We sell drying equipment to small food producers and herb growers, who now send their harvest out to be freeze-dried. We need a floor-standing cabinet freeze dryer that one person can load, start and leave.

1. Batch: 8 kg of fresh food in slices up to 15 mm thick, on at least 0.9 m² of flat tray floor, dry within 48 hours.
2. Vacuum: the empty, dry chamber falls to 60 Pa within 20 minutes. It stands full vacuum with a factor of at least 2.5 against collapse.
3. Cold: the trap reaches -50 °C in a room at 25 °C.
4. Heat: if the control fails, no surface under the food passes 90 °C.
5. Power: 230 V and at most 1,700 W, so that two machines can share a 16 A circuit.
6. Space: at most 900 mm wide, 850 mm deep and 1,250 mm high with the door shut, over everything that sticks out and with its handle in any position. The sides and rear stay open to the room.
7. Mass: at most 150 kg with its trays and everything it needs to run, for our delivery lift.
8. Door: shut with one hand and no more than 50 N. It opens at least 120° and the trays pull straight out. The user can see food without breaking the vacuum.
9. Meltwater: runs out by its own weight into a bucket 240 mm high, through the customer's hose, which has a G3/8 male fitting.
10. Power cut: no pump oil may be drawn back towards the food.
11. Service: the vacuum pump can be exchanged, and the refrigeration unit's air side cleaned, without removing the door or the chamber.
12. Volume and cost: 150 machines a year, at a works cost of about 3,000 euros each.

# The design

**1. What the vacuum and the batch ask for**

The air presses on a 500 mm opening with 0.101 MPa × π × 250² = 20 kN. That load sizes the chamber and door. The latch only has to start the seal.

Drying 8 kg, taken as all water, needs 8 × 2.84 = 22.7 MJ. At an estimated 270 W of trap capacity that is 23 hours, plus freezing and final drying.

**2. A round chamber above the machinery**

- A box around the same trays has walls of about 400 × 500 mm. Kept to 150 MPa, they need about 6.5 mm of plate. A rolled cylinder needs 2 mm.
- The insulated chamber is 564 mm across and the condensing unit at least 350 mm. Side by side they make 914 mm before any covers, over the 900 mm limit. So the machinery stands below, the chamber above it, and the electrics on a deck above both, away from water.
- The cold chamber wall is also the trap. A separate trap would add a second vessel, with its own coil and insulation, against the cost aim.

**3. A 2 mm shell with a shallow end**

The shell is stainless 304, 500 mm bore, about 530 mm long between supports. Collapse pressure is 2.42 × 193,000 × (2/502)^2.5 / (0.93 × 1.03) = 0.49 MPa, a factor of 4.8. A 1.5 mm wall gives 2.35 and fails the brief. A spun dished end closes the rear, and a 10 × 6 mm rim carries the gasket.

**4. Nine trays at a 40 mm pitch**

Each tray is 280 × 480 × 20 mm, in 0.6 mm stainless. Its floor is about 254 × 454 mm, less the corner bends, so nine give about 1.0 m². A 50 mm pitch leaves room for seven trays and 0.8 m², which is too little.

Each tray lies on a 1.5 mm aluminium shelf with a 50 W mat beneath. Mats of 80 W would bring the machine to about 1,730 W. Each mat has its own 80 °C cut-out. The rack unplugs and slides out, and four screws hold each shelf.

**5. A clear disc that finds its own seat**

The door's pressure plate is a 35 mm acrylic disc, which is also the window. Supported at 256 mm radius it sees 1.26 × 0.101 × (256/35)² = 6.8 MPa. At 25 mm it would see 13 MPa, above the 10 MPa we allow for long loading. A steel plate would need over 7 mm, weigh more and still need a window.

A disc fixed half a degree out of line would gape by 550 × 0.0087 = 4.8 mm, more than the 3 mm squeeze set for the gasket's lip. So the disc swivels on an upper and a lower pivot in a 3 mm steel door plate. Slots move each pivot 2 mm either way.

**6. A latch that only bends the lip**

A quarter turn brings a tongue down behind a hooked keeper. The ramp draws in 7 mm over 19 mm and ends on a flat, so the gasket cannot drive the tongue back. With 50 N at 90 mm, the tongue pushes with 107 N at 42 mm and pulls the door in with about 140 N, at a friction of 0.3. Once the pump runs, the air holds the door.

**7. Cold on the wall, warmth kept out**

About 14 m of 9.5 mm copper tube is wound on the shell and soldered to it. It comes in three lengths, since our bender takes 6 m. Foam 20 mm thick covers the coil. Acetal saddles and nylon spacers hold the shell off the cabinet, though four steel screws still bridge the gap at the front.

**8. Water one way, air the other**

The chamber leans back 1°, about 8 mm, towards the drain. The drain pipe falls another 2° to a G3/8 ball valve on the left, which also admits air after a batch. A drain straight down would end inside the cabinet, where the user can't put a bucket.

The vacuum pipe stands proud of the chamber wall, so meltwater running down the wall does not enter it. Pipe and hose have at least 25 mm bore. A valve that is closed at rest separates pump and chamber when power fails.

**9. Folded sheet and bought machinery**

At 150 a year, laser-cut and folded steel needs no form tools. The front is 1.5 mm, the sides 1 mm and the plinth 2 mm. The door weighs about 18 kg and its centre hangs some 0.31 m from the hinges. These are 460 mm apart, so each takes about 180 × 0.31 / 0.46 = 120 N sideways. Posts of 5 mm angle back them up.

With the door open at 90° and all feet inside the plinth, a push of roughly 200 N at the top would tip the cabinet. So the front feet stand 100 mm further forward, on arms that stick 90 mm out of the plinth, less than the lever does. This raises the force to about 320 N. As the cabinet tips, one foot carries a little over half the weight, 750 N, at 71 mm from the skirt. An arm of 50 × 10 mm then sees 750 × 71 / 833 = 64 MPa.

The condensing unit, 8 m³/h pump, valves, gauge, screen, relays and supply are bought. The control board is our own.

**Making**

- Panels, plinth, posts, cradles, door: laser, press brake, powder coat; one thickness per piece, holes clear of bends, 0.3 mm for paint where panels lap.
- Front feet's arms: laser from 10 mm steel, slide in through notches in the plinth's front skirt, weld before the coat.
- Shell: laser, roll, TIG weld. End: spin. Rim: ring-roll.
- Pipes, coil, capillary: tube bender, with straight ends.
- Sockets, pivots, spindle, rosette: turn from bar; mill any flats.
- Hinges and lever: mill from aluminium.
- Disc: rout from cast sheet; blind pivot holes without threads.
- Shelves: laser, bend, press in nuts and studs.
- Trays: one shallow press tool, worthwhile for 1,350 a year.
- Saddles and foam: cut from sheet.

**Assembly**

1. Braze the coil lengths and lines on the bench; test for leaks.
2. Weld end, pipes, sockets and rack stops to the shell. Slide on the coil from the front, then weld lugs and rim. Solder the coil.
3. Fit probe, foam, feedthroughs and gauge.
4. Fit feet, cradles and pump to the plinth. Lower in the chamber.
5. Slide in the condensing unit; braze, evacuate and charge.
6. Add sides and front, then screw the chamber to the front through its spacers.
7. Fit and wire the electrics; close rear, hatches and lid.
8. Insert rack, trays and gasket. Hang the finished door. Test earth and vacuum.

**Check against the brief**

1. Tray floor: met, about 1.0 m². Slices: met, the trays are 19 mm deep inside. Drying in 48 hours: to be tested.
2. Collapse: met for the shell, with 4.8 against 2.5. For the worst place, the flat middle of the dished end, we reckon with 3.0; a buckling calculation with its thinnest spun wall must still show this. Pump-down: 107 L / 2.2 L/s × ln(101,325/60) gives 6 minutes without leaks or outgassing; to be tested.
3. Trap at -50 °C: to be tested. We expect to reach it only just at 25 °C, with little or no margin. At air pressure R452A boils at about -45 °C, so the coil must run below air pressure. The unit's maker must confirm its capacity there, or we need another unit.
4. Heat limit: to be tested; the cut-outs open at 80 °C.
5. Power: met, 600 + 370 + 9 × 50 + 15 + 25 = 1,460 W against 1,700 W.
6. Space: met. Width is 796 mm from drain valve to opened lever, depth 731 mm from lever to oil hose, height 1,105 mm.
7. Mass: 138 kg against 150 kg, but not yet sure. The pump and condensing unit, about 30 kg of it, need their makers' figures, with oil and refrigerant. Shell, disc and door are heavy for strength, so it needs the lift.
8. Door opening: met, 187°; the trays then pull straight out. View: met with a torch, as the chamber has no lamp; the 103 mm porthole shows only the middle trays. Closing force: to be tested.
9. Meltwater: met; the valve's underside is about 270 mm up.
10. Power cut: the valve closes at rest, but must still be tested for tightness against air from the pump's side.
11. Service: met. The pump, 344 mm long and 240 mm high, leaves through a 380 × 280 mm opening on the right; the left grille comes off with four screws.
12. Cost: not costed; prices and working times must be added up against 3,000 euros before release. The shared chamber and trap, folded sheet and bought units serve it.

Weak spots, still open:

- The disc's weight tilts the door. We estimate 1.7 to 2.0 mm of lip squeeze at the top and 0.6 to 1.1 mm at the bottom, so the lower pivot is set about 1 mm further in.
- With the door open at 90°, a push of about 320 N at the top may still tip the cabinet. Before release, a push at the top must prove this figure, and the buyer must say whether the cabinet can be fixed to a wall.
- The front feet's arms can catch a toe. They need bright, rounded caps, which aren't in the model yet.
- The door has no buffer when it swings wide open. One must be added where it meets the front panel.

design.py (build123d, millimetres) builds the pieces and their assembly, and ends with product, the parts list, where each made piece names the folder of its shop programs. Its other words: bodies: what moves as one, the first standing still; joins: how the copies of a body hold; joints: a tree, each at 0 in the pose drawn; after: joints that move first; holds_by: the pair that keeps a setting, or hand, or load; lifts_off: kept on by its weight, or free to be pulled out; stops: copies that meet at the end of a range; cables: drawn only; order: each copy with the way it comes from, and how far; show: about six seconds of the product at work; comes_out: pulls right out; carries: the load of its use; yearly: how many are made in a year; spec: the ratings, loads, sizes and flows of such a product. Part 1 of 3:

FILE: design.py
from math import asin, cos, degrees, radians, sin, sqrt, tan

from build123d import *


X, Y, Z = Vector(1, 0, 0), Vector(0, 1, 0), Vector(0, 0, 1)
UP, DOWN = (Align.CENTER, Align.CENTER, Align.MIN), (Align.CENTER, Align.CENTER, Align.MAX)
CUT, BOTH = Mode.SUBTRACT, (-1, 1)

# Cabinet: its front face is y = 0
WIDTH, HEIGHT = 720, 1100
DEPTH = 600
FOOT_H, FOOT_D, FOOT_L, FOOT_PLATE = 5, 10, 40, (70, 50, 4)  # the rear feet stand behind the plinth's skirt
FOOT_ARM, ARM_TIP, FOOT_OUT = (50, 260, 10), 19, 71  # the front feet stand ahead of it on arms, against tipping
FOOT_HEXAGON, SPANNER_NOTCH = (17, 8), (64, 12)  # a spanner reaches each rear foot under the side skirt
PLINTH_H, LID_H, LID_NOTCH, LID_EAR = 40, 25, 3, 25
PLINTH_T, FRONT_T, SKIN_T, FLANGE = 2, 1.5, 1, 30
FLOOR, TOP = FOOT_H + PLINTH_H, FOOT_H + HEIGHT
PANEL_H = HEIGHT - PLINTH_H - LID_H
NEST = 0.3  # room for the powder where panels lap
SIDE_X, SIDE_GAP, SIDE_FOOT = WIDTH / 2 - FRONT_T - NEST, 4, 22  # the sides lie inside front, rear and lid
COVER_W = 2 * (SIDE_X + NEST + SKIN_T)
SEAM_Y = 19  # screws from the front and rear faces
VENT_W, VENT_L, VENT_PITCH, VENT_Z = 8, 118, 14, 200
POST_T, POST_L, POST_LEG, POST_FLANGE = 5, 540, 66, 26
RAIL_H, CHANNEL_W = 25, 50
CRADLE_W, CRADLE_H, CRADLE_FLANGE, CRADLE_WINDOW, CRADLE_YS = 280, 300, 24, (220, 150), (36, 422)
DECK_T, DECK_D, DECK_H, DECK_Y, DECK_Z = 2, 200, 24, 260, 960
PILOT, CLEAR_3, CLEAR_4, CLEAR_5, CLEAR_6, CLEAR_8 = 3.1, 3.4, 4.5, 5.5, 6.6, 9

# Chamber
AXIS_Z = 643
FALL = 1  # the chamber leans back by so many degrees, so that meltwater runs to the drain
BORE_R, WALL, MOUTH_Y, SHELL_L = 250, 2, -12, 502
RIM_W, RIM_T, WELD_GAP = 10, 6, 0.15
SHELL_R = BORE_R + WALL
RIM_R = SHELL_R + WELD_GAP + RIM_W
CROWN_R, KNUCKLE_R, END_SKIRT, END_FLAT = 615, 25, 8, 64
LUG_X, LUG_Z = 145, 288
LUG_T, LUG_EDGE, LUG_SLACK, SPACER_L = 3, 15, 8, 6  # nylon spacers keep the cold from the front panel
LUG_Y = FRONT_T + SPACER_L
SADDLE_T, SADDLE_R, SADDLE_ANGLE, SADDLE_LAP, SADDLE_SCREWS = 8, 290, 26, 40, (100, 23)
PORT_Y, PORT_ANGLES = 445, (-50, 0, 50)  # the probe's feedthrough, the gauge, the heaters' feedthrough
SOCKET_D, SOCKET_L, SOCKET_BORE, SPIGOT_D, SPIGOT_L, SEAL_T = 24, 34, 10, 12.9, 2, 2
G38, G38_PITCH, G38_DEEP = 16.662, 1.337, 12  # ISO 228 G3/8
VACUUM_D, VACUUM_BEND, VACUUM_ANGLE, VACUUM_Y, VACUUM_LEGS = 28, 56, 30, 432, (17, 63, 100)
DRAIN_D, DRAIN_BEND, DRAIN_Y, DRAIN_DROP, DRAIN_FALL, PIPE_WALL = 16, 40, 470, 85, 2, 1.5
FOAM_R, FOAM_T, FOAM_Y, FOAM_L, LAGGING_T = 262, 20, 16, 552, 9

# Refrigeration and vacuum
UNIT_X, UNIT_Y, UNIT_W, UNIT_D, UNIT_H, UNIT_HOLES = -105, 237, 350, 440, 290, (320, 380)
STUB_Y, SUCTION_H, LIQUID_H, LIQUID_D, FAN_AT = 162, 140, 80, 6.4, (0, -120, 155)
TUBE_D, TUBE_WALL, TUBE_BEND, COUPLING_L = 9.5, 0.8, 30, 18  # 3/8 inch refrigeration tube
CAPILLARY_D, CAPILLARY_WALL, CAPILLARY_BEND, CAPILLARY_Z, LINE_X, DAMPER_XS = 1.9, 0.6, 20, 250, 180, (-125, 0, 125)
COILS, COIL_LEG, COIL_SKIP = 3, 33, 26  # one coil in three lengths, as the bender takes 6 m
COIL_GRIP = 0.03  # the coil is wound tight, so that it hugs the shell and draws the solder in
COIL_R, COIL_TURNS = SHELL_R + TUBE_D / 2 - COIL_GRIP, 3 - COIL_SKIP / 360
COIL_Y = MOUTH_Y + (UNIT_Y - STUB_Y - MOUTH_Y) / cos(radians(FALL)) + COIL_R * tan(radians(FALL))  # its ends lie over the unit's stubs
COIL_L = 2 * STUB_Y / cos(radians(FALL)) / COILS
PUMP_H, PUMP_HOLES, PUMP_OFFSET, OIL_PORT, MOUNT_D, MOUNT_H = 170, (96, 320), -72, (0, 75, 34), 20, 25
KF_D, KF_T, KF_TAPER, KF_NECK, KF_GAP, KF_SPIGOT = 40, 3, 15, 20, 3.9, 26  # ISO 2861 KF25
VALVE_H, HOSE_LAP, HOSE_WALL = 70, 30, 5
# Service openings, left for the condenser and right for the pump: middle (y, z), size, and the hatch's lap at its sides
OPENINGS, HATCH_LAP = {-1: ((UNIT_Y, VENT_Z), (246, 246), 30), 1: ((360, 207), (380, 280), 15)}, 15

# Door
DOOR_R, DOOR_LEFT, DOOR_ARC_X, PORTHOLE = 280, 305, 43, 103
DOOR_T, DOOR_Y, DOOR_FLANGE = 3, -64, 40
TAB_W = 40
TAB_L, TAB_SLOT = 42, (10.4, 6.4)  # the slots set the gasket's squeeze, 2 mm each way
TAB_RELIEF = 2.5
GASKET_T, GASKET_LIP, GASKET_SQUEEZE = 5, 5.5, 3  # the plate's bow takes up about half of the squeeze
DISC_R, DISC_T, DISC_FLAT = 275, 35, 272.5
DISC_Y = MOUTH_Y - GASKET_T - GASKET_LIP + GASKET_SQUEEZE
PIVOT_D, PIVOT_L, PIVOT_PLAY, PIVOT_TAP, COLLAR_D, COLLAR_T, COLLAR_FLATS = 12, 16, 0.2, 11, 20, 4, 17
PIVOT_Y, TAB_Z = DISC_Y - DISC_T / 2, DOOR_R - DOOR_T
HINGE_W, HINGE_H, HINGE_Z, HINGE_PLAY = 16, 32, 230, 0.5
HINGE_Y, HINGE_PITCH, HINGE_TAPER, DOOR_SWING = -35, 18, 8, 187.5
LEAF_L, LEAF_SCREW, LEAF_TAP, BLOCK_SCREW, BLOCK_TAP = 25, 12, 8.5, 2.5, 11
PIN_D, PIN_L, PIN_DEEP, BUSH_D, BUSH_L, BUSH_FLANGE = 8, 40, 18, 10, 25, 1
HINGE_X = -DOOR_LEFT - HINGE_PLAY - HINGE_W / 2

# Latch
LATCH_X, LATCH_TILT, LATCH_TURN = 293, 7, 90
ROSE_D, ROSE_H, ROSE_NECK = 33, 8, 24
ROSE_THREAD, ROSE_PITCH, ROSE_L, ROSE_RELIEF = 16, 1.5, 11.5, (13.8, 2.5)
LEVER_L, LEVER_ROOT, LEVER_TIP, LEVER_EDGE, LEVER_NOSE = 106, 24, 14, 2, 8
LEVER_H, LEVER_T, HUB_D, HUB_BORE_L, CROSS_D, CROSS_Z = 32, 10, 22, 21, 4, 10
SPINDLE_D, SPINDLE_PLAY, SPINDLE_IN, FLATS, THRUST_T = 10, 0.06, 19, 7, 2
WAVE_BORE, WAVE_D, WAVE_T, WAVE_GAP = 10.2, 16, 0.2, 0.8  # the wave washer is 1.23 high when free
TONGUE_W, TONGUE_L = 20, 47
TONGUE_T, TONGUE_PLAY = 6, 0.3
TONGUE_DEEP = ROSE_L + WAVE_GAP
SPINDLE_L = TONGUE_DEEP + ROSE_H + THRUST_T + SPINDLE_IN
SPINDLE_SEAT, SPINDLE_TAP = TONGUE_T - 0.3, 10.5
STOP_D, STOP_L, STOP_R = 8, 20, 32
KEEPER_X, KEEPER_T, KEEPER_H, KEEPER_Z, KEEPER_SLOT = 333, 4, 54, -5, (5, 70)
KEEPER_Y, KEEPER_BEND, KEEPER_FOOT, KEEPER_SCREW, KEEPER_PITCH = -63, 5, 42, 307, 32
RAMP_RISE, RAMP_L, NOTCH_W = 7, 19, 16

# Rack
TRAYS, SHELF_PITCH, SHELF_Z = 9, 40, -12
TRAY_W, TRAY_L, TRAY_H, TRAY_T, TRAY_CORNER, TRAY_RIM, TRAY_SLOPE, TRAY_BEND = 280, 480, 20, 0.6, 35, 9, 10, 4
RACK_T, SHELF_W, SHELF_L, SHELF_FLANGE, SHELF_LIP, EAR_W = 1.5, 285, 486, 15, 11, 30
HOLD_W, HOLD_SPANS, HOLD_RAMP = 270, [(-240, -203), (-167, 207)], (24, 10)  # a shelf's flanges hold the tray below down, and off the mat
EAR_YS, EAR_DROP, RIVET_D = (-185, 225), 9, 3.2  # four screws free a shelf, so that its mat can be changed
MAT_W, MAT_L, MAT_T, PLUG_AT, RACK_EARTH_Z = 260, 450, 1.5, (-140, 56), -4
CUTOUT, CUTOUT_X, CUTOUT_HOLES, CUTOUT_EAR = (20, 8, 4), 70, 30, 1.5  # its studs lie flush with the shelf's top
TRIM_R, TRIM_Y, TRIM_L, RACK_NOTCH, RACK_STOP = 3.1, 4, 450, (38, 14), (8, 12)
TRIM_X = (SHELF_W + RACK_T) / 2
TRIM_Z = sqrt((BORE_R - TRIM_R + 0.3) ** 2 - TRIM_X**2)
SHELVES = [SHELF_Z + SHELF_PITCH * (k - TRAYS // 2) for k in range(TRAYS)]
ROOF_Z = SHELVES[-1] + SHELF_PITCH  # one more shelf covers the top tray

# Controls
SCREEN_X, SCREEN_Z, BEZEL, FOIL, DISPLAY, LAMP_X, LAMP_PITCH = 238, 1013, (155, 94, 6), (137, 84), (99, 56), 63, 12.5
SCREEN_BODY = (140, 80, 32)
USB_X, USB_Z, USB_PITCH, USB_SCREWS, USB_WINDOW = 295, 946, 18, 51, (34, 8)
INLET_X, INLET_Z, INLET_CUT = -240, 1020, (27.5, 47.5)  # IEC 60320 C14
BOARD, BOARD_HOLES, BOARD_X, STANDOFF_L = (110, 80, 1.6), (100, 70), 230, 10
SUPPLY_X, SUPPLY_HOLES, RELAY_XS, RELAY_HOLES, STRIP_X, STRIP_HOLES = 90, 55, (-155, -100, -45, 10), 47.6, -240, 60
EARTH_AT, BAR_AT, BAR_HOLES, BAR_WAYS = (-315, 50), (-240, -55), 100, 12
LOOM_X, LOOM_Y, LOOM_CLIPS = 349, 390, (880, 660, 440)
CABLE_BEND = 30  # screened cables bend at 6 diameters or more
# The board's screw terminals: first pin, ways, and the way that wires leave
TERMINAL_PITCH, TERMINALS = 5, {"supply": (-49, 24, 2, -X), "relays": (-49, 9, 8, -X), "screen": (10, -34, 4, -Y), "gauge": (32, 34, 3, Y), "probes": (2, 34, 4, Y)}


def at(x, y, z, axis=Z, x_dir=None):
    return Plane(origin=(x, y, z), x_dir=x_dir, z_dir=axis).location


def grid(across, along):
    return [Pos(i * across / 2, j * along / 2) for i in BOTH for j in BOTH]


def point(place, x=0, y=0, z=0):
    return (place * Pos(x, y, z)).position


def axis_z(y):
    """The height of the chamber's axis."""
    return AXIS_Z - (y - MOUTH_Y) * tan(radians(FALL))


# Where the pieces stand; a sheet's show face is its own z = 0
PLINTH, LID, DECK = Pos(0, DEPTH / 2, FLOOR), Pos(0, DEPTH / 2, TOP), Pos(0, DECK_Y, DECK_Z)
FRONT, REAR = at(0, 0, FLOOR + PANEL_H / 2, -Y, X), at(0, DEPTH, FLOOR + PANEL_H / 2, Y, -X)
SIDES = {s: at(s * SIDE_X, DEPTH / 2, FLOOR, s * X, s * Y) for s in BOTH}
POSTS = [at(s * (SIDE_X - SKIN_T - NEST), FRONT_T, AXIS_Z, -Y, s * X) for s in BOTH]
HATCHES = {s: at(s * (SIDE_X + SKIN_T), *middle, s * X, s * Y) for s, (middle, _, _) in OPENINGS.items()}
CRADLES = [at(0, y, FLOOR + CRADLE_H / 2, -Y, X) for y in CRADLE_YS]
SADDLES = [at(0, y - SADDLE_T, axis_z(y), -Y, X) for y in CRADLE_YS]
CHAMBER, DOOR = Location((0, MOUTH_Y, AXIS_Z), (-FALL, 0, 0)) * Pos(0, -MOUTH_Y), at(0, DOOR_Y, AXIS_Z, -Y, X)
UNIT = Location((UNIT_X, UNIT_Y, FLOOR), (0, 0, -90))
RAIL = Pos(UNIT_X + UNIT_HOLES[1] / 2, DEPTH / 2, FLOOR - PLINTH_T)
LATCH = DOOR * Pos(LATCH_X, 0) * Rot(0, 0, -LATCH_TILT)
KEEPER = at(KEEPER_X + KEEPER_T, 0, AXIS_Z + KEEPER_Z, X, Y)
SCREEN, USB = at(SCREEN_X, 0, SCREEN_Z, -Y, X), at(USB_X, FRONT_T, USB_Z, -Y, X)
INLET = at(INLET_X, DEPTH, INLET_Z, Y, -X)
PORTS = [CHAMBER * Rot(0, angle, 0) * Pos(0, PORT_Y, SHELL_R) for angle in PORT_ANGLES]
VACUUM_PORT, DRAIN_PORT = [CHAMBER * Rot(0, angle, 0) * Pos(0, y, SHELL_R) for angle, y in [(90 + VACUUM_ANGLE, VACUUM_Y), (180, DRAIN_Y)]]
COIL_PLACES = [CHAMBER * at(0, COIL_Y + k * COIL_L, 0, Y, -Z) for k in range(COILS)]
RACK = Pos(0, SHELF_L / 2, AXIS_Z)
RACK_SIDES = [RACK * at(s * TRIM_X + RACK_T / 2, 0, 0, X, Y) for s in BOTH]
PLUGS = {s: RACK * at(s * (SHELF_W / 2 + RACK_T), *PLUG_AT, s * X, s * Z) for s in BOTH}
SHELF_PROBE, *CUTOUTS = [RACK * at(x, SHELF_L / 2 - 12, z - RACK_T, -Z, X) for x, z in [(0, SHELF_Z), *[(CUTOUT_X, z) for z in SHELVES]]]
RACK_STOPS = [CHAMBER * Rot(0, -s * degrees(asin(TRIM_X / (BORE_R - TRIM_R))), 0) * Pos(0, TRIM_Y + TRIM_L + RACK_STOP[0] / 2, 0.04 - BORE_R) for s in BOTH]
BLOCKS = [Pos(HINGE_X, HINGE_Y, AXIS_Z + s * HINGE_Z - BUSH_FLANGE / 2) for s in BOTH]
LEAVES = [p * Pos(0, 0, BUSH_FLANGE) for p in BLOCKS]
BOARD_PLACE, SUPPLY = DECK * Pos(BOARD_X, 0, STANDOFF_L - DECK_T), DECK * Pos(SUPPLY_X, 0) * Rot(0, 0, 90)
RELAYS, STRIP = [DECK * Pos(x, 0) * Rot(0, 0, -90) for x in RELAY_XS], DECK * Pos(STRIP_X, 0)
EARTH, EARTH_BAR, RACK_EARTH = DECK * Pos(*EARTH_AT), DECK * Pos(*BAR_AT), RACK_SIDES[1] * Pos(PLUG_AT[0], RACK_EARTH_Z)
# Earth studs, inside the fixed panels and on the chamber; the door covers the front one's weld mark
BONDS = {"Plinth": at(180, 340, FLOOR, Z, X), "Left side": at(SKIN_T - SIDE_X, 440, 990, X, Z), "Right side": at(SIDE_X - SKIN_T, 440, 990, -X, Z),
         "Front panel": at(-260, FRONT_T, 890, Y, Z), "Rear panel": at(-170, DEPTH - SKIN_T, 980, -Y, Z), "Lid": at(-200, 470, TOP - SKIN_T, -Z, -Y),
         "Chamber lug": at(-100, LUG_Y + LUG_T, AXIS_Z + LUG_Z, Y, Z)}

# Pipe runs: the vacuum pipe and the drain from their ports, the cold lines from the coil's ends
RADIAL, DOWNWARD, LEFTWARD = VACUUM_PORT.z_axis.direction, DRAIN_PORT.z_axis.direction, -X.rotate(Axis.Y, -DRAIN_FALL)
VACUUM_PIPE, DRAIN_PIPE = Pos(VACUUM_PORT.position), Pos(DRAIN_PORT.position)
VACUUM_RUN = [RADIAL * -VACUUM_LEGS[0], RADIAL * VACUUM_LEGS[1], RADIAL * VACUUM_LEGS[1] - Z * VACUUM_LEGS[2]]
DRAIN_RUN = [DOWNWARD * -WALL, DOWNWARD * DRAIN_DROP, DOWNWARD * DRAIN_DROP + LEFTWARD * (SIDE_X + 4 - SOCKET_L)]
SUCTION, CAPILLARY, STUB_X = Pos(point(COIL_PLACES[0], COIL_R)), Pos(point(COIL_PLACES[-1], COIL_R, z=COIL_L)), UNIT_X + UNIT_D / 2
SUCTION_Z, LIQUID_Z, SPAN_Z = FLOOR + SUCTION_H - SUCTION.position.Z, FLOOR + LIQUID_H - CAPILLARY.position.Z, CAPILLARY_Z - CAPILLARY.position.Z
SUCTION_RUN = [(x, 0, z) for x, z in [(COIL_LEG, 0), (LINE_X, 0), (LINE_X, SUCTION_Z), (STUB_X, SUCTION_Z)]]
CAPILLARY_RUN = [(x, 0, z) for x, z in [(COIL_LEG, 0), (-LINE_X, 0), (-LINE_X, SPAN_Z), (LINE_X, SPAN_Z), (LINE_X, LIQUID_Z), (STUB_X, LIQUID_Z)]]
# What stands at the pipes' ends
VACUUM_END, DRAIN = point(VACUUM_PIPE, *VACUUM_RUN[-1]), at(*point(DRAIN_PIPE, *DRAIN_RUN[-1]), LEFTWARD, Y)
PUMP = Pos(VACUUM_END.X, VACUUM_END.Y, FLOOR + MOUNT_H)
PUMP_INLET = PUMP * Pos(0, 0, PUMP_H + KF_NECK + KF_GAP / 2)
ISOLATION = PUMP_INLET * Pos(0, 0, KF_GAP / 2)
VALVES = [DRAIN * at(0, 0, SOCKET_L + 13.5, -Y, Z), PUMP * Pos(OIL_PORT) * at(0, 12.5, 0, Z, Y)]  # for the meltwater and for the oil
HOSE_TAIL = VALVES[1] * at(21.5, 0, 0, X)
GROMMETS = [at(-SIDE_X, DRAIN.position.Y, point(DRAIN, z=SOCKET_L - 4).Z, -X), at(PUMP.position.X, DEPTH, HOSE_TAIL.position.Z, Y)]

# Fasteners: the middle of each head's bearing face
FEET = [Pos(s * (WIDTH / 2 - 2 * PLINTH_T - w / 2), y, FLOOR - PLINTH_T) for s in BOTH  # front and rear in turn
        for w, y in [(FOOT_ARM[0], -FOOT_OUT), (FOOT_PLATE[0], DEPTH - 2 * PLINTH_T - FOOT_PLATE[1] / 2)]]
SIDE_SCREWS = [at(s * (SIDE_X - 13), y, FLOOR + SKIN_T) for s in BOTH for y in (90, DEPTH / 2, DEPTH - 90)]
FRONT_SCREWS = [at(s * WIDTH / 2, SEAM_Y, z, s * X) for s in BOTH for z in (80, 240, 1045)]
POST_SCREWS = [at(s * WIDTH / 2, SEAM_Y, AXIS_Z + z, s * X) for s in BOTH for z in (-HINGE_Z, 0, HINGE_Z)]
REAR_SCREWS = [at(s * COVER_W / 2, DEPTH - SEAM_Y, z, s * X) for s in BOTH for z in (80, 400, 725, 1045)]
LID_SCREWS = [at(s * COVER_W / 2, y, TOP - 15, s * X) for s in BOTH for y in (90, DEPTH - 90)]
CRADLE_SCREWS = [at(x, y + 14, FLOOR + FRONT_T) for y in CRADLE_YS for x in (-120, 0, 120)]
DECK_SCREWS = [at(s * SIDE_X, DECK_Y + y, DECK_Z - 15, s * X) for s in BOTH for y in (-70, 70)]
HATCH_SCREWS = [HATCHES[s] * p for s, (_, (w, h), lap) in OPENINGS.items() for p in grid(w + 2 * lap - 15, h - 20)]
UNIT_BOLTS = [UNIT * p * Pos(0, 0, 2) for p in grid(*UNIT_HOLES)]
MOUNTS = [PUMP * Pos(0, PUMP_OFFSET, -MOUNT_H) * p for p in grid(*PUMP_HOLES)]
PUMP_SCREWS = [p * Pos(0, 0, MOUNT_H + 4) for p in MOUNTS]
LUG_SPOTS = [at(i * LUG_X, 0, axis_z(LUG_Y) + j * LUG_Z, -Y) for i in BOTH for j in BOTH]
SADDLE_SPOTS = [at(s * SADDLE_SCREWS[0], y - SADDLE_T, FLOOR + CRADLE_H - SADDLE_SCREWS[1], -Y) for y in CRADLE_YS for s in BOTH]
BLOCK_HOLES = [at(BLOCK_SCREW, -HINGE_Y, (s * HINGE_PITCH - HINGE_H) / 2, Y) for s in BOTH]
LEAF_HOLES = [at(HINGE_W / 2 + HINGE_PLAY, -LEAF_SCREW, (s * HINGE_PITCH + HINGE_H) / 2, X) for s in BOTH]
BLOCK_SCREWS = [p * hole * Pos(0, 0, FRONT_T + POST_T) for p in BLOCKS for hole in BLOCK_HOLES]
LEAF_SCREWS = [p * hole * Pos(0, 0, DOOR_T) for p in LEAVES for hole in LEAF_HOLES]
KEEPER_SCREWS = [at(KEEPER_SCREW, 0, AXIS_Z + KEEPER_Z + s * KEEPER_PITCH / 2, -Y) for s in BOTH]
PIVOT_SCREWS = [at(0, PIVOT_Y, AXIS_Z + s * DOOR_R, s * Z) for s in BOTH]
USB_SPOTS = [USB * Pos(s * USB_SCREWS / 2, 0, FRONT_T) for s in BOTH]
SHELF_SCREWS = [RACK * at(s * (SHELF_W / 2 + RACK_T), y, z - EAR_DROP, s * X) for z in [*SHELVES, ROOF_Z] for s in BOTH for y in EAR_YS]
SHELF_NUTS = [p * at(0, 0, -2 * RACK_T, -Z) for p in SHELF_SCREWS]
CUTOUT_STUDS = [p * Pos(s * CUTOUT_HOLES / 2, 0, -RACK_T) for p in CUTOUTS for s in BOTH]
PLUG_RIVETS = [p * Pos(s * SHELF_PITCH / 2, 0, RACK_T) for p in PLUGS.values() for s in BOTH]
STANDOFFS = [DECK * Pos(BOARD_X, 0, -DECK_T) * p for p in grid(*BOARD_HOLES)]

SUPPLY_SCREWS = [SUPPLY * at(s * SUPPLY_HOLES / 2, 0, -DECK_T, -Z) for s in BOTH]
DECK_NUTS = [p * at(s * pitch / 2, 0, -DECK_T, -Z) for p, pitch in [*[(r, RELAY_HOLES) for r in RELAYS], (STRIP, STRIP_HOLES), (EARTH_BAR, BAR_HOLES)] for s in BOTH]


def slit(angle, y, d):
    """A square cut in the wrap that a round piece fills tightly."""
    side = d / sqrt(2)
    return angle - degrees(side / 2 / FOAM_R), angle + degrees(side / 2 / FOAM_R), y, side


# Cuts in the wrap: from and to in degrees, clockwise from the bottom seam; middle and width along y.
# The foam closes round what passes through, and seam and cuts are butt-glued, so that no vapour gets in
WRAP_SEAM = 0.03

WRAP_SLITS = [(0, 27, COIL_Y + COILS * COIL_L, 4), (333, 360, COIL_Y, 4), *[slit(a, DRAIN_Y, DRAIN_D) for a in (0, 360)],
              slit(270 + VACUUM_ANGLE, VACUUM_Y, VACUUM_D), *[slit(180 + a, PORT_Y, SOCKET_D) for a in PORT_ANGLES],
              *[(*arc, y - SADDLE_T / 2 + FOAM_R * tan(radians(FALL)), SADDLE_T) for y in CRADLE_YS for arc in [(0, SADDLE_ANGLE), (360 - SADDLE_ANGLE, 360)]]]


def drill(place, spots, d, reach=6):
    """Holes for fasteners, in the piece that stands at place."""
    with Locations(*[place.inverse() * p for p in spots]):
        Cylinder(d / 2, 2 * reach, mode=CUT)


def flange(root, out, t, span, height, ears=0, way=-Z, r=None):
    """A square bend and its leg; the bend starts at root on the sheet's outer face, and the leg is wider by its ears."""
    r = r or t
    section = Plane(root, out, out.cross(way))
    with BuildPart() as part:
        with BuildSketch(section):
            with Locations((0, r + t)):
                Circle(r + t)
                Circle(r, mode=CUT)
            Rectangle(r + t, r + t, align=Align.MIN, mode=Mode.INTERSECT)
        extrude(amount=span / 2, both=True)
        with BuildSketch(section), Locations((r, r + t)):
            Rectangle(t, height - r - t, align=Align.MIN)
        extrude(amount=span / 2 + ears, both=True)
    return part.part


def pan(length, width, t, height, ears=(0, 0), inset=0):
    """A sheet with four flanges folded down; the two along x stop short by inset."""
    a, b = length - 4 * t, width - 4 * t
    with BuildPart() as part:
        Box(a, b, t, align=DOWN)
        for s in BOTH:
            add(flange((s * a / 2, 0, 0), s * X, t, b, height, ears[0]))
            add(flange((0, s * b / 2, 0), s * Y, t, a - 2 * inset, height, ears[1]))
    return part.part


def vents(x, y, columns, rows=1, length=VENT_L):
    with BuildPart() as part:
        with BuildSketch(), Locations((x, y)), GridLocations(VENT_PITCH, length + 10, columns, rows):
            SlotOverall(length, VENT_W, rotation=90)
        extrude(amount=-SKIN_T)
    return part.part


def pipe(run, d, wall, bend):
    with BuildPart() as part:
        with BuildLine() as path:
            FilletPolyline(*run, radius=bend)
        with BuildSketch(Plane(path.line @ 0, z_dir=path.line % 0)):
            Circle(d / 2)
            if wall:
                Circle(d / 2 - wall, mode=CUT)
        sweep(path=path.line)
    return part.part


def turned(*profile):
    """The solid of a half section of (radius, z) corners."""
    with BuildPart() as part:
        with BuildSketch(Plane.XZ):
            Polygon(*profile, align=None)
        revolve(axis=Axis.Z)
    return part.part


def ring(bore, d, length, z=0):
    return turned((bore / 2, z), (d / 2, z), (d / 2, z + length), (bore / 2, z + length))


# Cabinet
def make_plinth():
    with BuildPart() as part:
        add(pan(WIDTH, DEPTH, PLINTH_T, PLINTH_H, (PLINTH_T - 0.4, 2 * PLINTH_T)))
        with Locations((0, DEPTH / 2 - PLINTH_T - 0.2 - SPANNER_NOTCH[0] / 2, -PLINTH_H)):
            Box(WIDTH, *SPANNER_NOTCH, align=UP, mode=CUT)
        with Locations(*[(p.position.X, -DEPTH / 2, 0) for p in FEET[::2]]):  # the arms pass through the front skirt and its bend
            Box(FOOT_ARM[0] + 2 * NEST, 5 * PLINTH_T, 2 * (PLINTH_T + FOOT_ARM[2] + NEST), mode=CUT)
        drill(PLINTH, FEET[1::2], FOOT_D + 2)
        drill(PLINTH, SIDE_SCREWS + CRADLE_SCREWS, PILOT + 0.2)
        drill(PLINTH, UNIT_BOLTS, CLEAR_8)
        drill(PLINTH, MOUNTS, CLEAR_6)
    return part.part


def make_foot_plate():  # it leads a foot's load into the skirt
    with BuildPart() as part:
        with BuildSketch():
            RectangleRounded(*FOOT_PLATE[:2], 4)
            Circle(12.5 / 2, mode=CUT)  # it centres the DIN 929 nut
        extrude(amount=-FOOT_PLATE[2])
    return part.part


def make_foot_arm():  # its origin is the foot's axis, on the arm's top
    width, length, t = FOOT_ARM
    with BuildPart() as part:
        with BuildSketch():
            with Locations((0, length / 2 - ARM_TIP)):
                RectangleRounded(width, length, 10)
            Circle(12.5 / 2, mode=CUT)  # it centres the DIN 929 nut
        extrude(amount=-t)
        for p in FEET[::2]:  # it fits either side, and clears the side panel's screw
            drill(p, SIDE_SCREWS, 6, 14)
    return part.part


def make_rail():
    web, length = CHANNEL_W - 4 * PLINTH_T, DEPTH - 20
    with BuildPart() as part:
        Box(web, length, PLINTH_T, align=DOWN)
        for s in BOTH:
            add(flange((s * web / 2, 0, 0), s * X, PLINTH_T, length, RAIL_H))
        for turn in (0, 180):  # it fits either way round
            drill(RAIL * Rot(0, 0, turn), UNIT_BOLTS, CLEAR_8)
    return part.part


def make_side(hand):
    (y, z), size, _ = OPENINGS[hand]
    with BuildPart() as part:
        with BuildSketch(), Locations((0, 2 * SKIN_T)):
            Rectangle(DEPTH - 2 * SIDE_GAP, TOP - FLOOR - SIDE_GAP - 2 * SKIN_T, align=(Align.CENTER, Align.MIN))
        extrude(amount=-SKIN_T)
        add(flange((0, 2 * SKIN_T, 0), -Y, SKIN_T, DEPTH - 2 * FLANGE - 50, SIDE_FOOT))
        with BuildSketch(), Locations((hand * (y - DEPTH / 2), z - FLOOR)):
            RectangleRounded(*size, 5)
        extrude(amount=-SKIN_T, mode=CUT)
        drill(SIDES[hand], HATCH_SCREWS, 5.4)
        drill(SIDES[hand], GROMMETS[:1], SOCKET_D + 6)
        drill(SIDES[hand], FRONT_SCREWS + REAR_SCREWS + LID_SCREWS, PILOT)
        drill(SIDES[hand], SIDE_SCREWS + DECK_SCREWS, CLEAR_4)
        drill(SIDES[hand], POST_SCREWS, CLEAR_5)
    return part.part


def make_left_side():
    return make_side(-1)


def make_right_side():
    return make_side(1)


def make_front_panel():
    middle = FRONT.position.Z
    with BuildPart() as part:
        add(pan(WIDTH, PANEL_H, FRONT_T, FLANGE, inset=0.5))
        with BuildSketch():
            with Locations((0, AXIS_Z - middle)):
                Circle(RIM_R + 1.5)
            with Locations((SCREEN_X, SCREEN_Z - middle)):
                Rectangle(SCREEN_BODY[0] + 1, SCREEN_BODY[1] + 1)
            with Locations((USB_X, USB_Z - middle)):
                RectangleRounded(*USB_WINDOW, 1.5)
            with Locations((KEEPER_X + KEEPER_T / 2, AXIS_Z + KEEPER_Z - middle)):
                Rectangle(*KEEPER_SLOT)
        extrude(amount=-FRONT_T, mode=CUT)
        drill(FRONT, LUG_SPOTS, LUG_SLACK)
        drill(FRONT, BLOCK_SCREWS + POST_SCREWS, CLEAR_5, 8)
        drill(FRONT, FRONT_SCREWS + KEEPER_SCREWS, CLEAR_4)
        drill(FRONT, USB_SPOTS, CLEAR_3)
    return part.part


def make_rear_panel():
    middle = REAR.position.Z
    with BuildPart() as part:
        add(pan(COVER_W, PANEL_H, SKIN_T, FLANGE, inset=1))
        with BuildSketch(), Locations((-INLET_X, INLET_Z - middle)):
            RectangleRounded(*INLET_CUT, 1)
        extrude(amount=-SKIN_T, mode=CUT)
        add(vents(0, INLET_Z - middle, 12, length=40), mode=CUT)
        drill(REAR, REAR_SCREWS, CLEAR_4)
        drill(REAR, GROMMETS[1:], SOCKET_D + 6)
        drill(REAR, FEET, FOOT_D + 4)  # notches that pass the feet's threads
    return part.part


def make_hatch(hand=1):  # for the pump and its oil
    _, (w, h), lap = OPENINGS[hand]
    with BuildPart() as part:
        with BuildSketch():
            RectangleRounded(w + 2 * lap, h + 2 * HATCH_LAP, 6)
        extrude(amount=-SKIN_T)
        add(vents(0, 0, (w - VENT_W) // VENT_PITCH + 1, 2), mode=CUT)
        drill(HATCHES[hand], HATCH_SCREWS, CLEAR_4)
    return part.part


def make_grille():  # it comes off, for brushing the condenser
    return make_hatch(-1)


def make_lid():
    with BuildPart() as part:
        add(pan(COVER_W, DEPTH, SKIN_T, LID_H, (SKIN_T - 0.4, 2 * SKIN_T)))
        with Locations(*[(0, s * DEPTH / 2, -LID_H) for s in BOTH]):
            Box(COVER_W - 2 * LID_EAR, 4 * SKIN_T, LID_NOTCH, align=UP, mode=CUT)
        drill(LID, LID_SCREWS, CLEAR_4)
    return part.part


def make_post():  # one angle for the hinge side and the latch side
    with BuildPart() as part:
        with Locations((-2 * POST_T, 0)):
            Box(POST_LEG - 2 * POST_T, POST_L, POST_T, align=(Align.MAX, Align.CENTER, Align.MAX))
        add(flange((-2 * POST_T, 0, 0), X, POST_T, POST_L, POST_FLANGE))
        with Locations((KEEPER_X - POSTS[1].position.X, KEEPER_Z)):
            Box(KEEPER_T + 8, KEEPER_SLOT[1], POST_T, align=DOWN, mode=CUT)
        drill(POSTS[0], BLOCK_SCREWS, CLEAR_5)
        drill(POSTS[1], KEEPER_SCREWS, CLEAR_5, 8)
        drill(POSTS[1], POST_SCREWS, 5, 9)
    return part.part


def make_cradle():  # two of them carry the chamber on the plinth
    with BuildPart() as part:
        add(pan(CRADLE_W, CRADLE_H, FRONT_T, CRADLE_FLANGE, inset=0.5))
        with BuildSketch(), Locations((0, 30 - CRADLE_H / 2)):
            RectangleRounded(*CRADLE_WINDOW, 15, align=(Align.CENTER, Align.MIN))
        extrude(amount=-FRONT_T, mode=CUT)
        drill(CRADLES[0], SADDLE_SPOTS, CLEAR_6, 12)
        drill(CRADLES[0], CRADLE_SCREWS, CLEAR_4)
    return part.part


def make_saddle(which):  # the shell lies in it; it is of plastic, to keep the cold from the cradle
    corner = Vector(0, -SADDLE_R).rotate(Axis.Z, SADDLE_ANGLE)
    base = FLOOR + CRADLE_H - SADDLE_LAP - SADDLES[which].position.Z
    with BuildPart() as part:
        with BuildSketch():
            Polygon((0, 0), (-corner.X, corner.Y), (-corner.X, base), (corner.X, base), corner, align=None)
            Circle(SHELL_R + 0.05, mode=CUT)
        extrude(amount=-SADDLE_T)
        drill(SADDLES[which], SADDLE_SPOTS, CLEAR_6, 12)
    return part.part


def make_front_saddle():
    return make_saddle(0)


def make_rear_saddle():
    return make_saddle(1)


def make_deck():  # it is the relays' heat sink too
    with BuildPart() as part:
        add(pan(2 * (SIDE_X - SKIN_T), DECK_D, DECK_T, DECK_H, inset=1))
        drill(DECK, DECK_SCREWS, PILOT)
        drill(DECK, STANDOFFS, 4.2)
        drill(DECK, SUPPLY_SCREWS, CLEAR_3)
        drill(DECK, DECK_NUTS, 5.4)
        drill(DECK, [EARTH], 5)
    return part.part


# Chamber
def make_shell():  # its mouth is cut aslant, so that the rim stands upright
    with BuildPart() as part:
        with BuildSketch(Plane.XZ.offset(-MOUTH_Y - SHELL_L)):
            Circle(SHELL_R)
            Circle(BORE_R, mode=CUT)
        extrude(amount=SHELL_L + 10)
        split(bisect_by=Plane((0, MOUTH_Y, 0), z_dir=Y.rotate(Axis.X, FALL)))
        drill(CHAMBER, PORTS, SPIGOT_D + 0.1)
        drill(CHAMBER, [DRAIN_PORT], DRAIN_D + 0.2)
        drill(CHAMBER, [VACUUM_PORT], VACUUM_D + 0.2)
    return part.part


def make_rim():  # the gasket's seat; it also keeps the mouth round
    return ring(2 * (RIM_R - RIM_W), 2 * RIM_R, RIM_T)


def dish(offset):
    """The dished end's solid form, at an offset from its inside."""
    knuckle, crown = Vector(BORE_R - KNUCKLE_R, END_SKIRT), CROWN_R - KNUCKLE_R
    centre = Vector(0, END_SKIRT - (crown**2 - knuckle.X**2) ** 0.5)
    blend, flat = [centre + Vector(sin(a), cos(a)) * (CROWN_R + offset) for a in (asin(knuckle.X / crown), asin(END_FLAT / CROWN_R))]
    with BuildPart() as part:
        with BuildSketch(Plane.XZ):
            with BuildLine():
                Polyline(flat, (0, flat.Y), (0, 0), (BORE_R + offset, 0), (BORE_R + offset, END_SKIRT))
                RadiusArc((BORE_R + offset, END_SKIRT), blend, -KNUCKLE_R - offset)
                RadiusArc(blend, flat, -CROWN_R - offset)
            make_face()
        revolve(axis=Axis.Z)
    return part.part


def make_dished_end():
    with BuildPart() as part:
        add(dish(WALL))
        add(dish(0), mode=CUT)
    return part.part


def make_lug():
    with BuildPart() as part:
        with BuildSketch():
            with Locations((0, LUG_Z + LUG_EDGE)):
                RectangleRounded(2 * (LUG_X + LUG_EDGE), LUG_Z + LUG_EDGE - 205, 6, align=(Align.CENTER, Align.MAX))
            Circle(SHELL_R + WELD_GAP, mode=CUT)
            with Locations(*[(s * LUG_X, LUG_Z) for s in BOTH]):
                Circle(4, mode=CUT)  # it centres the DIN 929 nut
        extrude(amount=-LUG_T)
    return part.part


def make_socket():
    core, tapped, drilled = (G38 - G38_PITCH) / 2, SOCKET_L - G38_DEEP, SOCKET_L - G38_DEEP - 4
    return turned((SOCKET_BORE / 2, -SPIGOT_L), (SPIGOT_D / 2, -SPIGOT_L), (SPIGOT_D / 2, 0), (SOCKET_D / 2, 0), (SOCKET_D / 2, SOCKET_L - 0.5), (SOCKET_D / 2 - 0.5, SOCKET_L),
                  (G38 / 2, SOCKET_L), (G38 / 2, tapped), (core, tapped), (core, drilled), (SOCKET_BORE / 2, drilled - 1))


def make_vacuum_pipe():  # it stands proud of the wall, above the meltwater
    return pipe(VACUUM_RUN, VACUUM_D, PIPE_WALL, VACUUM_BEND)


def make_drain_pipe():  # it falls all the way to the left side
    return pipe(DRAIN_RUN, DRAIN_D, PIPE_WALL, DRAIN_BEND)


def make_coil():  # it ends in line with the next length's start
    with BuildPart() as part:
        with BuildLine() as path:
            Line((COIL_R, -COIL_LEG), (COIL_R, 0))
            turns = Helix(COIL_L / COIL_TURNS, COIL_L, COIL_R)
            FilletPolyline(turns @ 1, (COIL_R, -COIL_R * tan(radians(COIL_SKIP / 2)), COIL_L), (COIL_R, -COIL_LEG, COIL_L), radius=TUBE_BEND)
        with BuildSketch(Plane((COIL_R, -COIL_LEG), z_dir=Y)):
            Circle(TUBE_D / 2)
            Circle(TUBE_D / 2 - TUBE_WALL, mode=CUT)
        sweep(path=path.wire(), transition=Transition.TRANSFORMED)
    return part.part


def make_suction_line():
    return pipe(SUCTION_RUN, TUBE_D, TUBE_WALL, TUBE_BEND)


def make_capillary():
    return pipe(CAPILLARY_RUN, CAPILLARY_D, CAPILLARY_WALL, CAPILLARY_BEND)


def make_wrap():
    with BuildPart() as part:
        for start, end, y, width, mode in [(WRAP_SEAM, 360 - WRAP_SEAM, FOAM_Y + FOAM_L / 2, FOAM_L, Mode.ADD), *[(*s, CUT) for s in WRAP_SLITS]]:
            with BuildSketch(Plane((0, 0, 0), -Z, X).rotated((0, start, 0))), Locations((FOAM_R + FOAM_T / 2, y)):
                Rectangle(FOAM_T if mode == Mode.ADD else 2 * FOAM_T, width)
            revolve(axis=Axis.Y, revolution_arc=end - start, mode=mode)
    return part.part


def make_end_pad():
    with BuildPart() as part:
        Cylinder(FOAM_R + FOAM_T, FOAM_T, align=DOWN)
    return part.part

# Door and latch
def make_door():
    fold = 2 * DOOR_T
    with BuildPart() as part:
        with BuildSketch():
            with BuildLine():
                Polyline((DOOR_ARC_X, DOOR_R), (fold - DOOR_LEFT, DOOR_R), (fold - DOOR_LEFT, -DOOR_R), (DOOR_ARC_X, -DOOR_R))
                ThreePointArc((DOOR_ARC_X, -DOOR_R), (DOOR_ARC_X + DOOR_R, 0), (DOOR_ARC_X, DOOR_R))
            make_face()
            Circle(PORTHOLE / 2, mode=CUT)
            with Locations((LATCH_X, 0)):
                Circle(ROSE_THREAD / 2 + 0.25, mode=CUT)
            with Locations((0, DOOR_R), (0, -DOOR_R)):
                Rectangle(TAB_W + 2 * TAB_RELIEF, 2 * fold, mode=CUT)
        extrude(amount=-DOOR_T)
        add(flange((fold - DOOR_LEFT, 0, 0), -X, DOOR_T, 2 * DOOR_R, DOOR_FLANGE))
        for s in BOTH:
            add(flange((0, s * (DOOR_R - fold), 0), s * Y, DOOR_T, TAB_W, TAB_L))
        with BuildSketch(Plane.XZ), Locations((0, DOOR_Y - PIVOT_Y)):
            SlotOverall(*TAB_SLOT, rotation=90)
        extrude(amount=DOOR_R, both=True, mode=CUT)
        drill(DOOR, LEAF_SCREWS, CLEAR_5)
    return part.part


def make_disc():  # z = 0 is the sealing face
    with BuildPart() as part:
        with BuildSketch():
            Circle(DISC_R)
            Rectangle(2 * DISC_R, 2 * DISC_FLAT, mode=Mode.INTERSECT)
        extrude(amount=-DISC_T)
        with Locations(*[at(0, s * DISC_FLAT, -DISC_T / 2, s * Y) for s in BOTH]):
            Cylinder(PIVOT_D / 2, PIVOT_L + 2, align=DOWN, mode=CUT)
    return part.part


def make_pivot():
    with BuildPart() as part:
        Cylinder(COLLAR_D / 2, COLLAR_T, align=DOWN)
        Cylinder((PIVOT_D - PIVOT_PLAY) / 2, COLLAR_T + PIVOT_L, align=DOWN)
        chamfer(part.edges().sort_by(Axis.Z)[0], 1)
        with GridLocations(1, COLLAR_FLATS + COLLAR_D, 1, 2):  # flats for a thin spanner, which holds it while its screw is tightened
            Box(COLLAR_D, COLLAR_D, COLLAR_T, align=DOWN, mode=CUT)
        CounterBoreHole(2.5, 3, PIVOT_TAP, PIVOT_TAP + 4)
    return part.part

def knuckle(r, length):
    """A hinge half's outline: round about the pin, and tapered on the side that the open door passes."""
    way = length / abs(length)
    flank = Vector(-r, 0).rotate(Axis.Z, -way * HINGE_TAPER)
    with BuildSketch() as outline:
        with BuildLine():
            Polyline(flank, (flank.X + abs(length - flank.Y) * tan(radians(HINGE_TAPER)), length), (r, length), (r, 0))
            ThreePointArc((r, 0), (0, -way * r), flank)
        make_face()
    return outline.sketch


def make_hinge_block():
    with BuildPart() as part:
        extrude(knuckle(HINGE_W / 2, -HINGE_Y), HINGE_H, dir=-Z)
        CounterBoreHole(PIN_D / 2 - 0.1, PIN_D / 2, PIN_DEEP, PIN_DEEP + 1)
        with Locations(*BLOCK_HOLES):
            CounterBoreHole(2.1, 2.5, BLOCK_TAP, BLOCK_TAP + 2.5)
    return part.part


def make_hinge_leaf():
    with BuildPart() as part:
        extrude(knuckle(HINGE_W / 2 + HINGE_PLAY, -LEAF_L), HINGE_H, dir=Z)
        with Locations(at(0, 0, 0, -Z)):
            CounterBoreHole(BUSH_D / 2 - 0.1, BUSH_D / 2, BUSH_L, BUSH_L + 1)
        with Locations(*LEAF_HOLES):
            CounterBoreHole(2.1, 2.5, LEAF_TAP, LEAF_TAP + 2.5)
    return part.part


def make_rosette():
    relief, width = ROSE_RELIEF[0] / 2, ROSE_RELIEF[1]
    return turned((SPINDLE_D / 2, ROSE_H), (ROSE_NECK / 2, ROSE_H), (ROSE_D / 2, ROSE_H / 2), (ROSE_D / 2, 0), (relief, 0), (relief, -width), (ROSE_THREAD / 2, -width),
                  (ROSE_THREAD / 2, 1 - ROSE_L), (ROSE_THREAD / 2 - 1, -ROSE_L), (SPINDLE_D / 2, -ROSE_L))


def lever_outline():
    with BuildSketch() as outline:
        with BuildLine():
            tip = Line((-LEVER_TIP / 2, -LEVER_L), (LEVER_TIP / 2, -LEVER_L))
            flank = Vector(LEVER_ROOT / 2, 0).rotate(Axis.Z, -degrees(asin((LEVER_ROOT - LEVER_TIP) / 2 / LEVER_L)))
            Line(tip @ 1, flank)
            ThreePointArc(flank, (0, LEVER_ROOT / 2), (-flank.X, flank.Y))
            Line((-flank.X, flank.Y), tip @ 0)
        make_face()
    return outline.sketch


def make_lever():
    with BuildPart() as part:
        with BuildSketch(Plane.XY.offset(LEVER_H)):
            add(lever_outline())
        extrude(amount=-LEVER_T)
        fillet(part.edges().group_by(Axis.Z)[-1].sort_by(Axis.Y)[1:], LEVER_EDGE)
        with BuildSketch(Plane.YZ) as side:  # the tip curves back toward the door
            with Locations((-LEVER_L, LEVER_H)):
                Rectangle(2 * LEVER_L, LEVER_H, align=(Align.MIN, Align.MAX))
            fillet(side.vertices().group_by(Axis.X)[0].sort_by(Axis.Y)[-1], LEVER_NOSE)
        extrude(amount=LEVER_ROOT, both=True, mode=Mode.INTERSECT)
        Cylinder(HUB_D / 2, LEVER_H - LEVER_T, align=UP)
        with Locations(at(0, 0, 0, -Z)):
            CounterBoreHole(SPINDLE_D / 2 - 0.1, SPINDLE_D / 2, HUB_BORE_L, HUB_BORE_L + 1)
        drill(Pos(), [at(0, 0, CROSS_Z, X)], CROSS_D, HUB_D)
    return part.part


def make_spindle():  # its origin is the shoulder that the tongue lies on
    d, seat = SPINDLE_D - SPINDLE_PLAY, SPINDLE_SEAT
    with BuildPart() as part:
        with Locations((0, 0, -seat)):
            Cylinder(d / 2, SPINDLE_L + seat, align=UP)
        chamfer(part.edges().sort_by(Axis.Z)[-1], 0.8)
        with Locations(*[(0, s * (FLATS + d) / 2) for s in BOTH]):
            Box(d, d, seat, align=DOWN, mode=CUT)
        with Locations(at(0, 0, -seat, -Z)):
            CounterBoreHole(1.65, 2, SPINDLE_TAP, SPINDLE_TAP + 2.5)
        drill(Pos(), [at(0, 0, SPINDLE_L - SPINDLE_IN + CROSS_Z, X)], CROSS_D)
    return part.part


def make_tongue():
    with BuildPart() as part:
        with BuildSketch():
            SlotCenterPoint(((TONGUE_L - TONGUE_W / 2) / 2, 0), (0, 0), TONGUE_W)
            with Locations((TONGUE_L, 0)):
                RectangleRounded(TONGUE_W, TONGUE_W, 3, align=(Align.MAX, Align.CENTER))
        extrude(amount=-TONGUE_T)
        with BuildSketch():
            Circle((SPINDLE_D + TONGUE_PLAY) / 2)
            Rectangle(2 * SPINDLE_D, FLATS + TONGUE_PLAY, mode=Mode.INTERSECT)
        extrude(amount=-TONGUE_T, mode=CUT)
    return part.part


def make_keeper():
    hook, top = DOOR_Y + TONGUE_DEEP, KEEPER_H / 2
    root = FRONT_T + POST_T - KEEPER_BEND
    rest = -KEEPER_Z - TONGUE_W / 2 / cos(radians(LATCH_TILT)) - (KEEPER_X + KEEPER_T - LATCH_X) * tan(radians(LATCH_TILT))
    with BuildPart() as part:
        with BuildSketch() as outline:  # the ramp draws the door in, and ends on a flat
            Polygon((KEEPER_Y, -top), (root, -top), (root, top), (hook + NOTCH_W, top), (hook + NOTCH_W, rest), (hook, rest),
                    (hook, top - RAMP_L), (hook - RAMP_RISE, top), (KEEPER_Y, top), align=None)
            fillet(outline.vertices().group_by(Axis.X)[0], 3)
        extrude(amount=-KEEPER_T)
        add(flange((root, 0, 0), X, KEEPER_T, KEEPER_H, KEEPER_FOOT, r=KEEPER_BEND))
        drill(KEEPER, KEEPER_SCREWS, 4, 12)
    return part.part


# Rack
def make_shelf():
    a, b, over_ears = HOLD_W - 4 * RACK_T, SHELF_L - 4 * RACK_T, SHELF_W - 4 * RACK_T
    with BuildPart() as part:
        with BuildSketch():
            Rectangle(a, b)
            with Locations(*[(0, y) for y in EAR_YS]):
                Rectangle(over_ears, EAR_W)
        extrude(amount=-RACK_T)
        for s in BOTH:
            add([flange((s * a / 2, (start + end) / 2, 0), s * X, RACK_T, end - start, SHELF_FLANGE) for start, end in HOLD_SPANS])
            add([flange((s * over_ears / 2, y, 0), s * X, RACK_T, EAR_W, SHELF_FLANGE) for y in EAR_YS])
        add(flange((0, b / 2, -RACK_T), Y, RACK_T, MAT_W, SHELF_LIP, way=Z))  # the tray's back stop
        with BuildSketch(Plane.YZ), Locations(*[(start, -SHELF_FLANGE) for start, _ in HOLD_SPANS]):  # ramps lead a tray that is held high in under the screws
            Polygon((0, 0), (HOLD_RAMP[0], 0), (0, HOLD_RAMP[1]), align=None)
        extrude(amount=SHELF_W / 2, both=True, mode=CUT)
        drill(RACK * Pos(0, 0, SHELF_Z), SHELF_SCREWS, 4.2, 4)
        drill(RACK * Pos(0, 0, SHELF_Z), CUTOUT_STUDS, 3)
    return part.part


def make_rack_side():  # its lower edge follows the chamber's fall, so that the shelves lie level
    front, rear, notch = -SHELF_L / 2, SHELF_L / 2, SHELF_L / 2 - RACK_NOTCH[0]
    high, low = [axis_z(y + SHELF_L / 2) - AXIS_Z - TRIM_Z for y in (front, notch)]
    with BuildPart() as part:
        with BuildSketch() as outline:
            Polygon((front, high), (notch, low), (notch, low + RACK_NOTCH[1]), (rear, low + RACK_NOTCH[1]), (rear, ROOF_Z), (front, ROOF_Z), align=None)
            fillet(outline.vertices(), 2)
        extrude(amount=-RACK_T)
        drill(RACK_SIDES[1], SHELF_SCREWS, CLEAR_3)
        drill(RACK_SIDES[1], PLUG_RIVETS, RIVET_D + 0.1)
        drill(RACK_SIDES[1], [RACK_EARTH], 5)
    return part.part


def tray_form(lift, margin=0):
    """All that lies above the tray's underside, or above its top if lift is its thickness."""
    slope = radians(TRAY_SLOPE)
    inset = TRAY_RIM + (TRAY_H - TRAY_T) * tan(slope) + lift * tan(radians(45) - slope / 2)
    with BuildPart() as part:
        with BuildSketch(Plane.XY.offset(lift)):
            RectangleRounded(TRAY_W - 2 * inset, TRAY_L - 2 * inset, TRAY_CORNER - inset)
        extrude(amount=TRAY_H - TRAY_T, taper=-TRAY_SLOPE)
        with BuildSketch(Plane.XY.offset(TRAY_H - TRAY_T + lift)):
            RectangleRounded(TRAY_W + 2 * margin, TRAY_L + 2 * margin, TRAY_CORNER + margin)
        extrude(amount=TRAY_H - lift)
        fillet(part.faces().filter_by(Plane.XY).sort_by(Axis.Z)[1].inner_wires()[0].edges(), TRAY_BEND + lift)
        fillet(part.edges().group_by(Axis.Z)[0], TRAY_BEND + TRAY_T - lift)
    return part.part


def make_tray():
    with BuildPart() as part:
        add(tray_form(0))
        add(tray_form(TRAY_T, 1), mode=CUT)
    return part.part


def make_control_board():
    with BuildPart() as part:
        with BuildSketch():
            RectangleRounded(*BOARD[:2], 2)
            with Locations(*grid(*BOARD_HOLES)):
                Circle(1.6, mode=CUT)
        extrude(amount=BOARD[2])
    return part.part


# Bought parts
def screw(d, length, head, high, crown=0.8, point=0.1):
    with BuildPart() as part:
        Cylinder(head / 2, high, align=UP)
        fillet(part.edges().sort_by(Axis.Z)[-1], crown * high)
        add(turned((0, 0), (0, -length), (d / 2 - min(point, 0.4) * d, -length), (d / 2, point * d - length), (d / 2, 0)))
        with BuildSketch(Plane.XY.offset(high)):
            RegularPolygon(0.33 * d, 6, major_radius=False)
        extrude(amount=-0.6 * high, mode=CUT)
    return part.part


def hexagon(flats, high, bore=0, shank=None):
    with BuildPart() as part:
        with BuildSketch():
            RegularPolygon(flats / 2, 6, major_radius=False)
            if bore:
                Circle(bore / 2, mode=CUT)
        extrude(amount=high)
        if shank:
            Cylinder(shank[0] / 2, shank[1], align=DOWN)
    return part.part


def make_nut(flats, high, bore, collar):  # with a flange, a centring collar or a nylon ring
    with BuildPart() as part:
        add([hexagon(flats, high, bore), ring(bore, *collar)])
    return part.part


def make_foot():
    with BuildPart() as part:
        Cylinder(18, FOOT_H, align=UP)
        with Locations((0, 0, -FOOT_HEXAGON[1])):
            add(hexagon(*FOOT_HEXAGON, shank=(FOOT_D, FOOT_L - FOOT_HEXAGON[1])))
    return part.part


def make_wave_washer():
    wave = (WAVE_GAP - WAVE_T) / 2
    rims = [Edge.make_spline([(d / 2 * cos(a), d / 2 * sin(a), wave + wave * cos(3 * a)) for a in map(radians, range(0, 360, 10))], periodic=True) for d in (WAVE_BORE, WAVE_D)]
    with BuildPart() as part:
        extrude(Face.make_surface_from_curves(*rims), amount=WAVE_T, dir=Z)
    return part.part


def make_rivet():
    grip = 2 * RACK_T
    return turned((0, 1.3), (2, 1.1), (3.35, 0.45), (3.35, 0), (RIVET_D / 2, 0), (RIVET_D / 2, -grip), (2.3, -grip - 0.6), (1.7, -grip - 3), (0, -grip - 3))


def make_gasket():
    """It is stretched over the rim; the latch bends its lip, and then the air presses the disc onto its solid part."""
    top, back, stretch = GASKET_T + GASKET_LIP - GASKET_SQUEEZE / 2, -RIM_T - 5, 1
    return turned((BORE_R + 0.5, 0), (RIM_R - stretch, 0), (RIM_R - stretch, -RIM_T), (RIM_R - 5, -RIM_T), (RIM_R - 5, back), (RIM_R + 3, back), (RIM_R + 3, 2), (RIM_R + 0.5, GASKET_T - 1.2),
                  (RIM_R + 6.5, top - 1), (RIM_R + 6.5, top), (RIM_R + 4.5, top), (RIM_R - 1, GASKET_T), (BORE_R + 0.5, GASKET_T))


def make_grommet():
    a, b = SOCKET_D / 2, SOCKET_D / 2 + 3
    return turned((a, 2), (b + 2, 2), (b + 2, 0), (b, 0), (b, -SKIN_T), (b + 2, -SKIN_T), (b + 2, -SKIN_T - 2), (a, -SKIN_T - 2))


def make_air_collar():  # it keeps the warm air from going round again
    with BuildPart() as part:
        with BuildSketch():
            Rectangle(UNIT_W - 80, UNIT_H - 20)
            Rectangle(UNIT_W - 102, UNIT_H - 42, mode=CUT)
        extrude(amount=UNIT_X - UNIT_D / 2 + 8 + SIDE_X - SKIN_T)
    return part.part


def make_edge_trim():
    """A channel that grips the rack side's lower edge, keeps it off the cold wall, and pads it against the stop."""
    with BuildPart() as part:
        with BuildSketch():
            Circle(TRIM_R)
            Rectangle(2 * TRIM_R, 7, align=(Align.CENTER, Align.MIN))
            Rectangle(RACK_T - 0.3, 7, align=(Align.CENTER, Align.MIN), mode=CUT)
        extrude(amount=-TRIM_L)
    return part.part


def make_lagging(place, run, d, bend):  # its end is cut to the wrap, and glued to it
    with BuildPart() as part:
        add(pipe(run, d + 2 * LAGGING_T, LAGGING_T, bend))
        with Locations(place.inverse() * CHAMBER * at(0, 0, 0, Y, Z)):
            Cylinder(FOAM_R + FOAM_T, DEPTH, align=UP, mode=CUT)
    return part.part
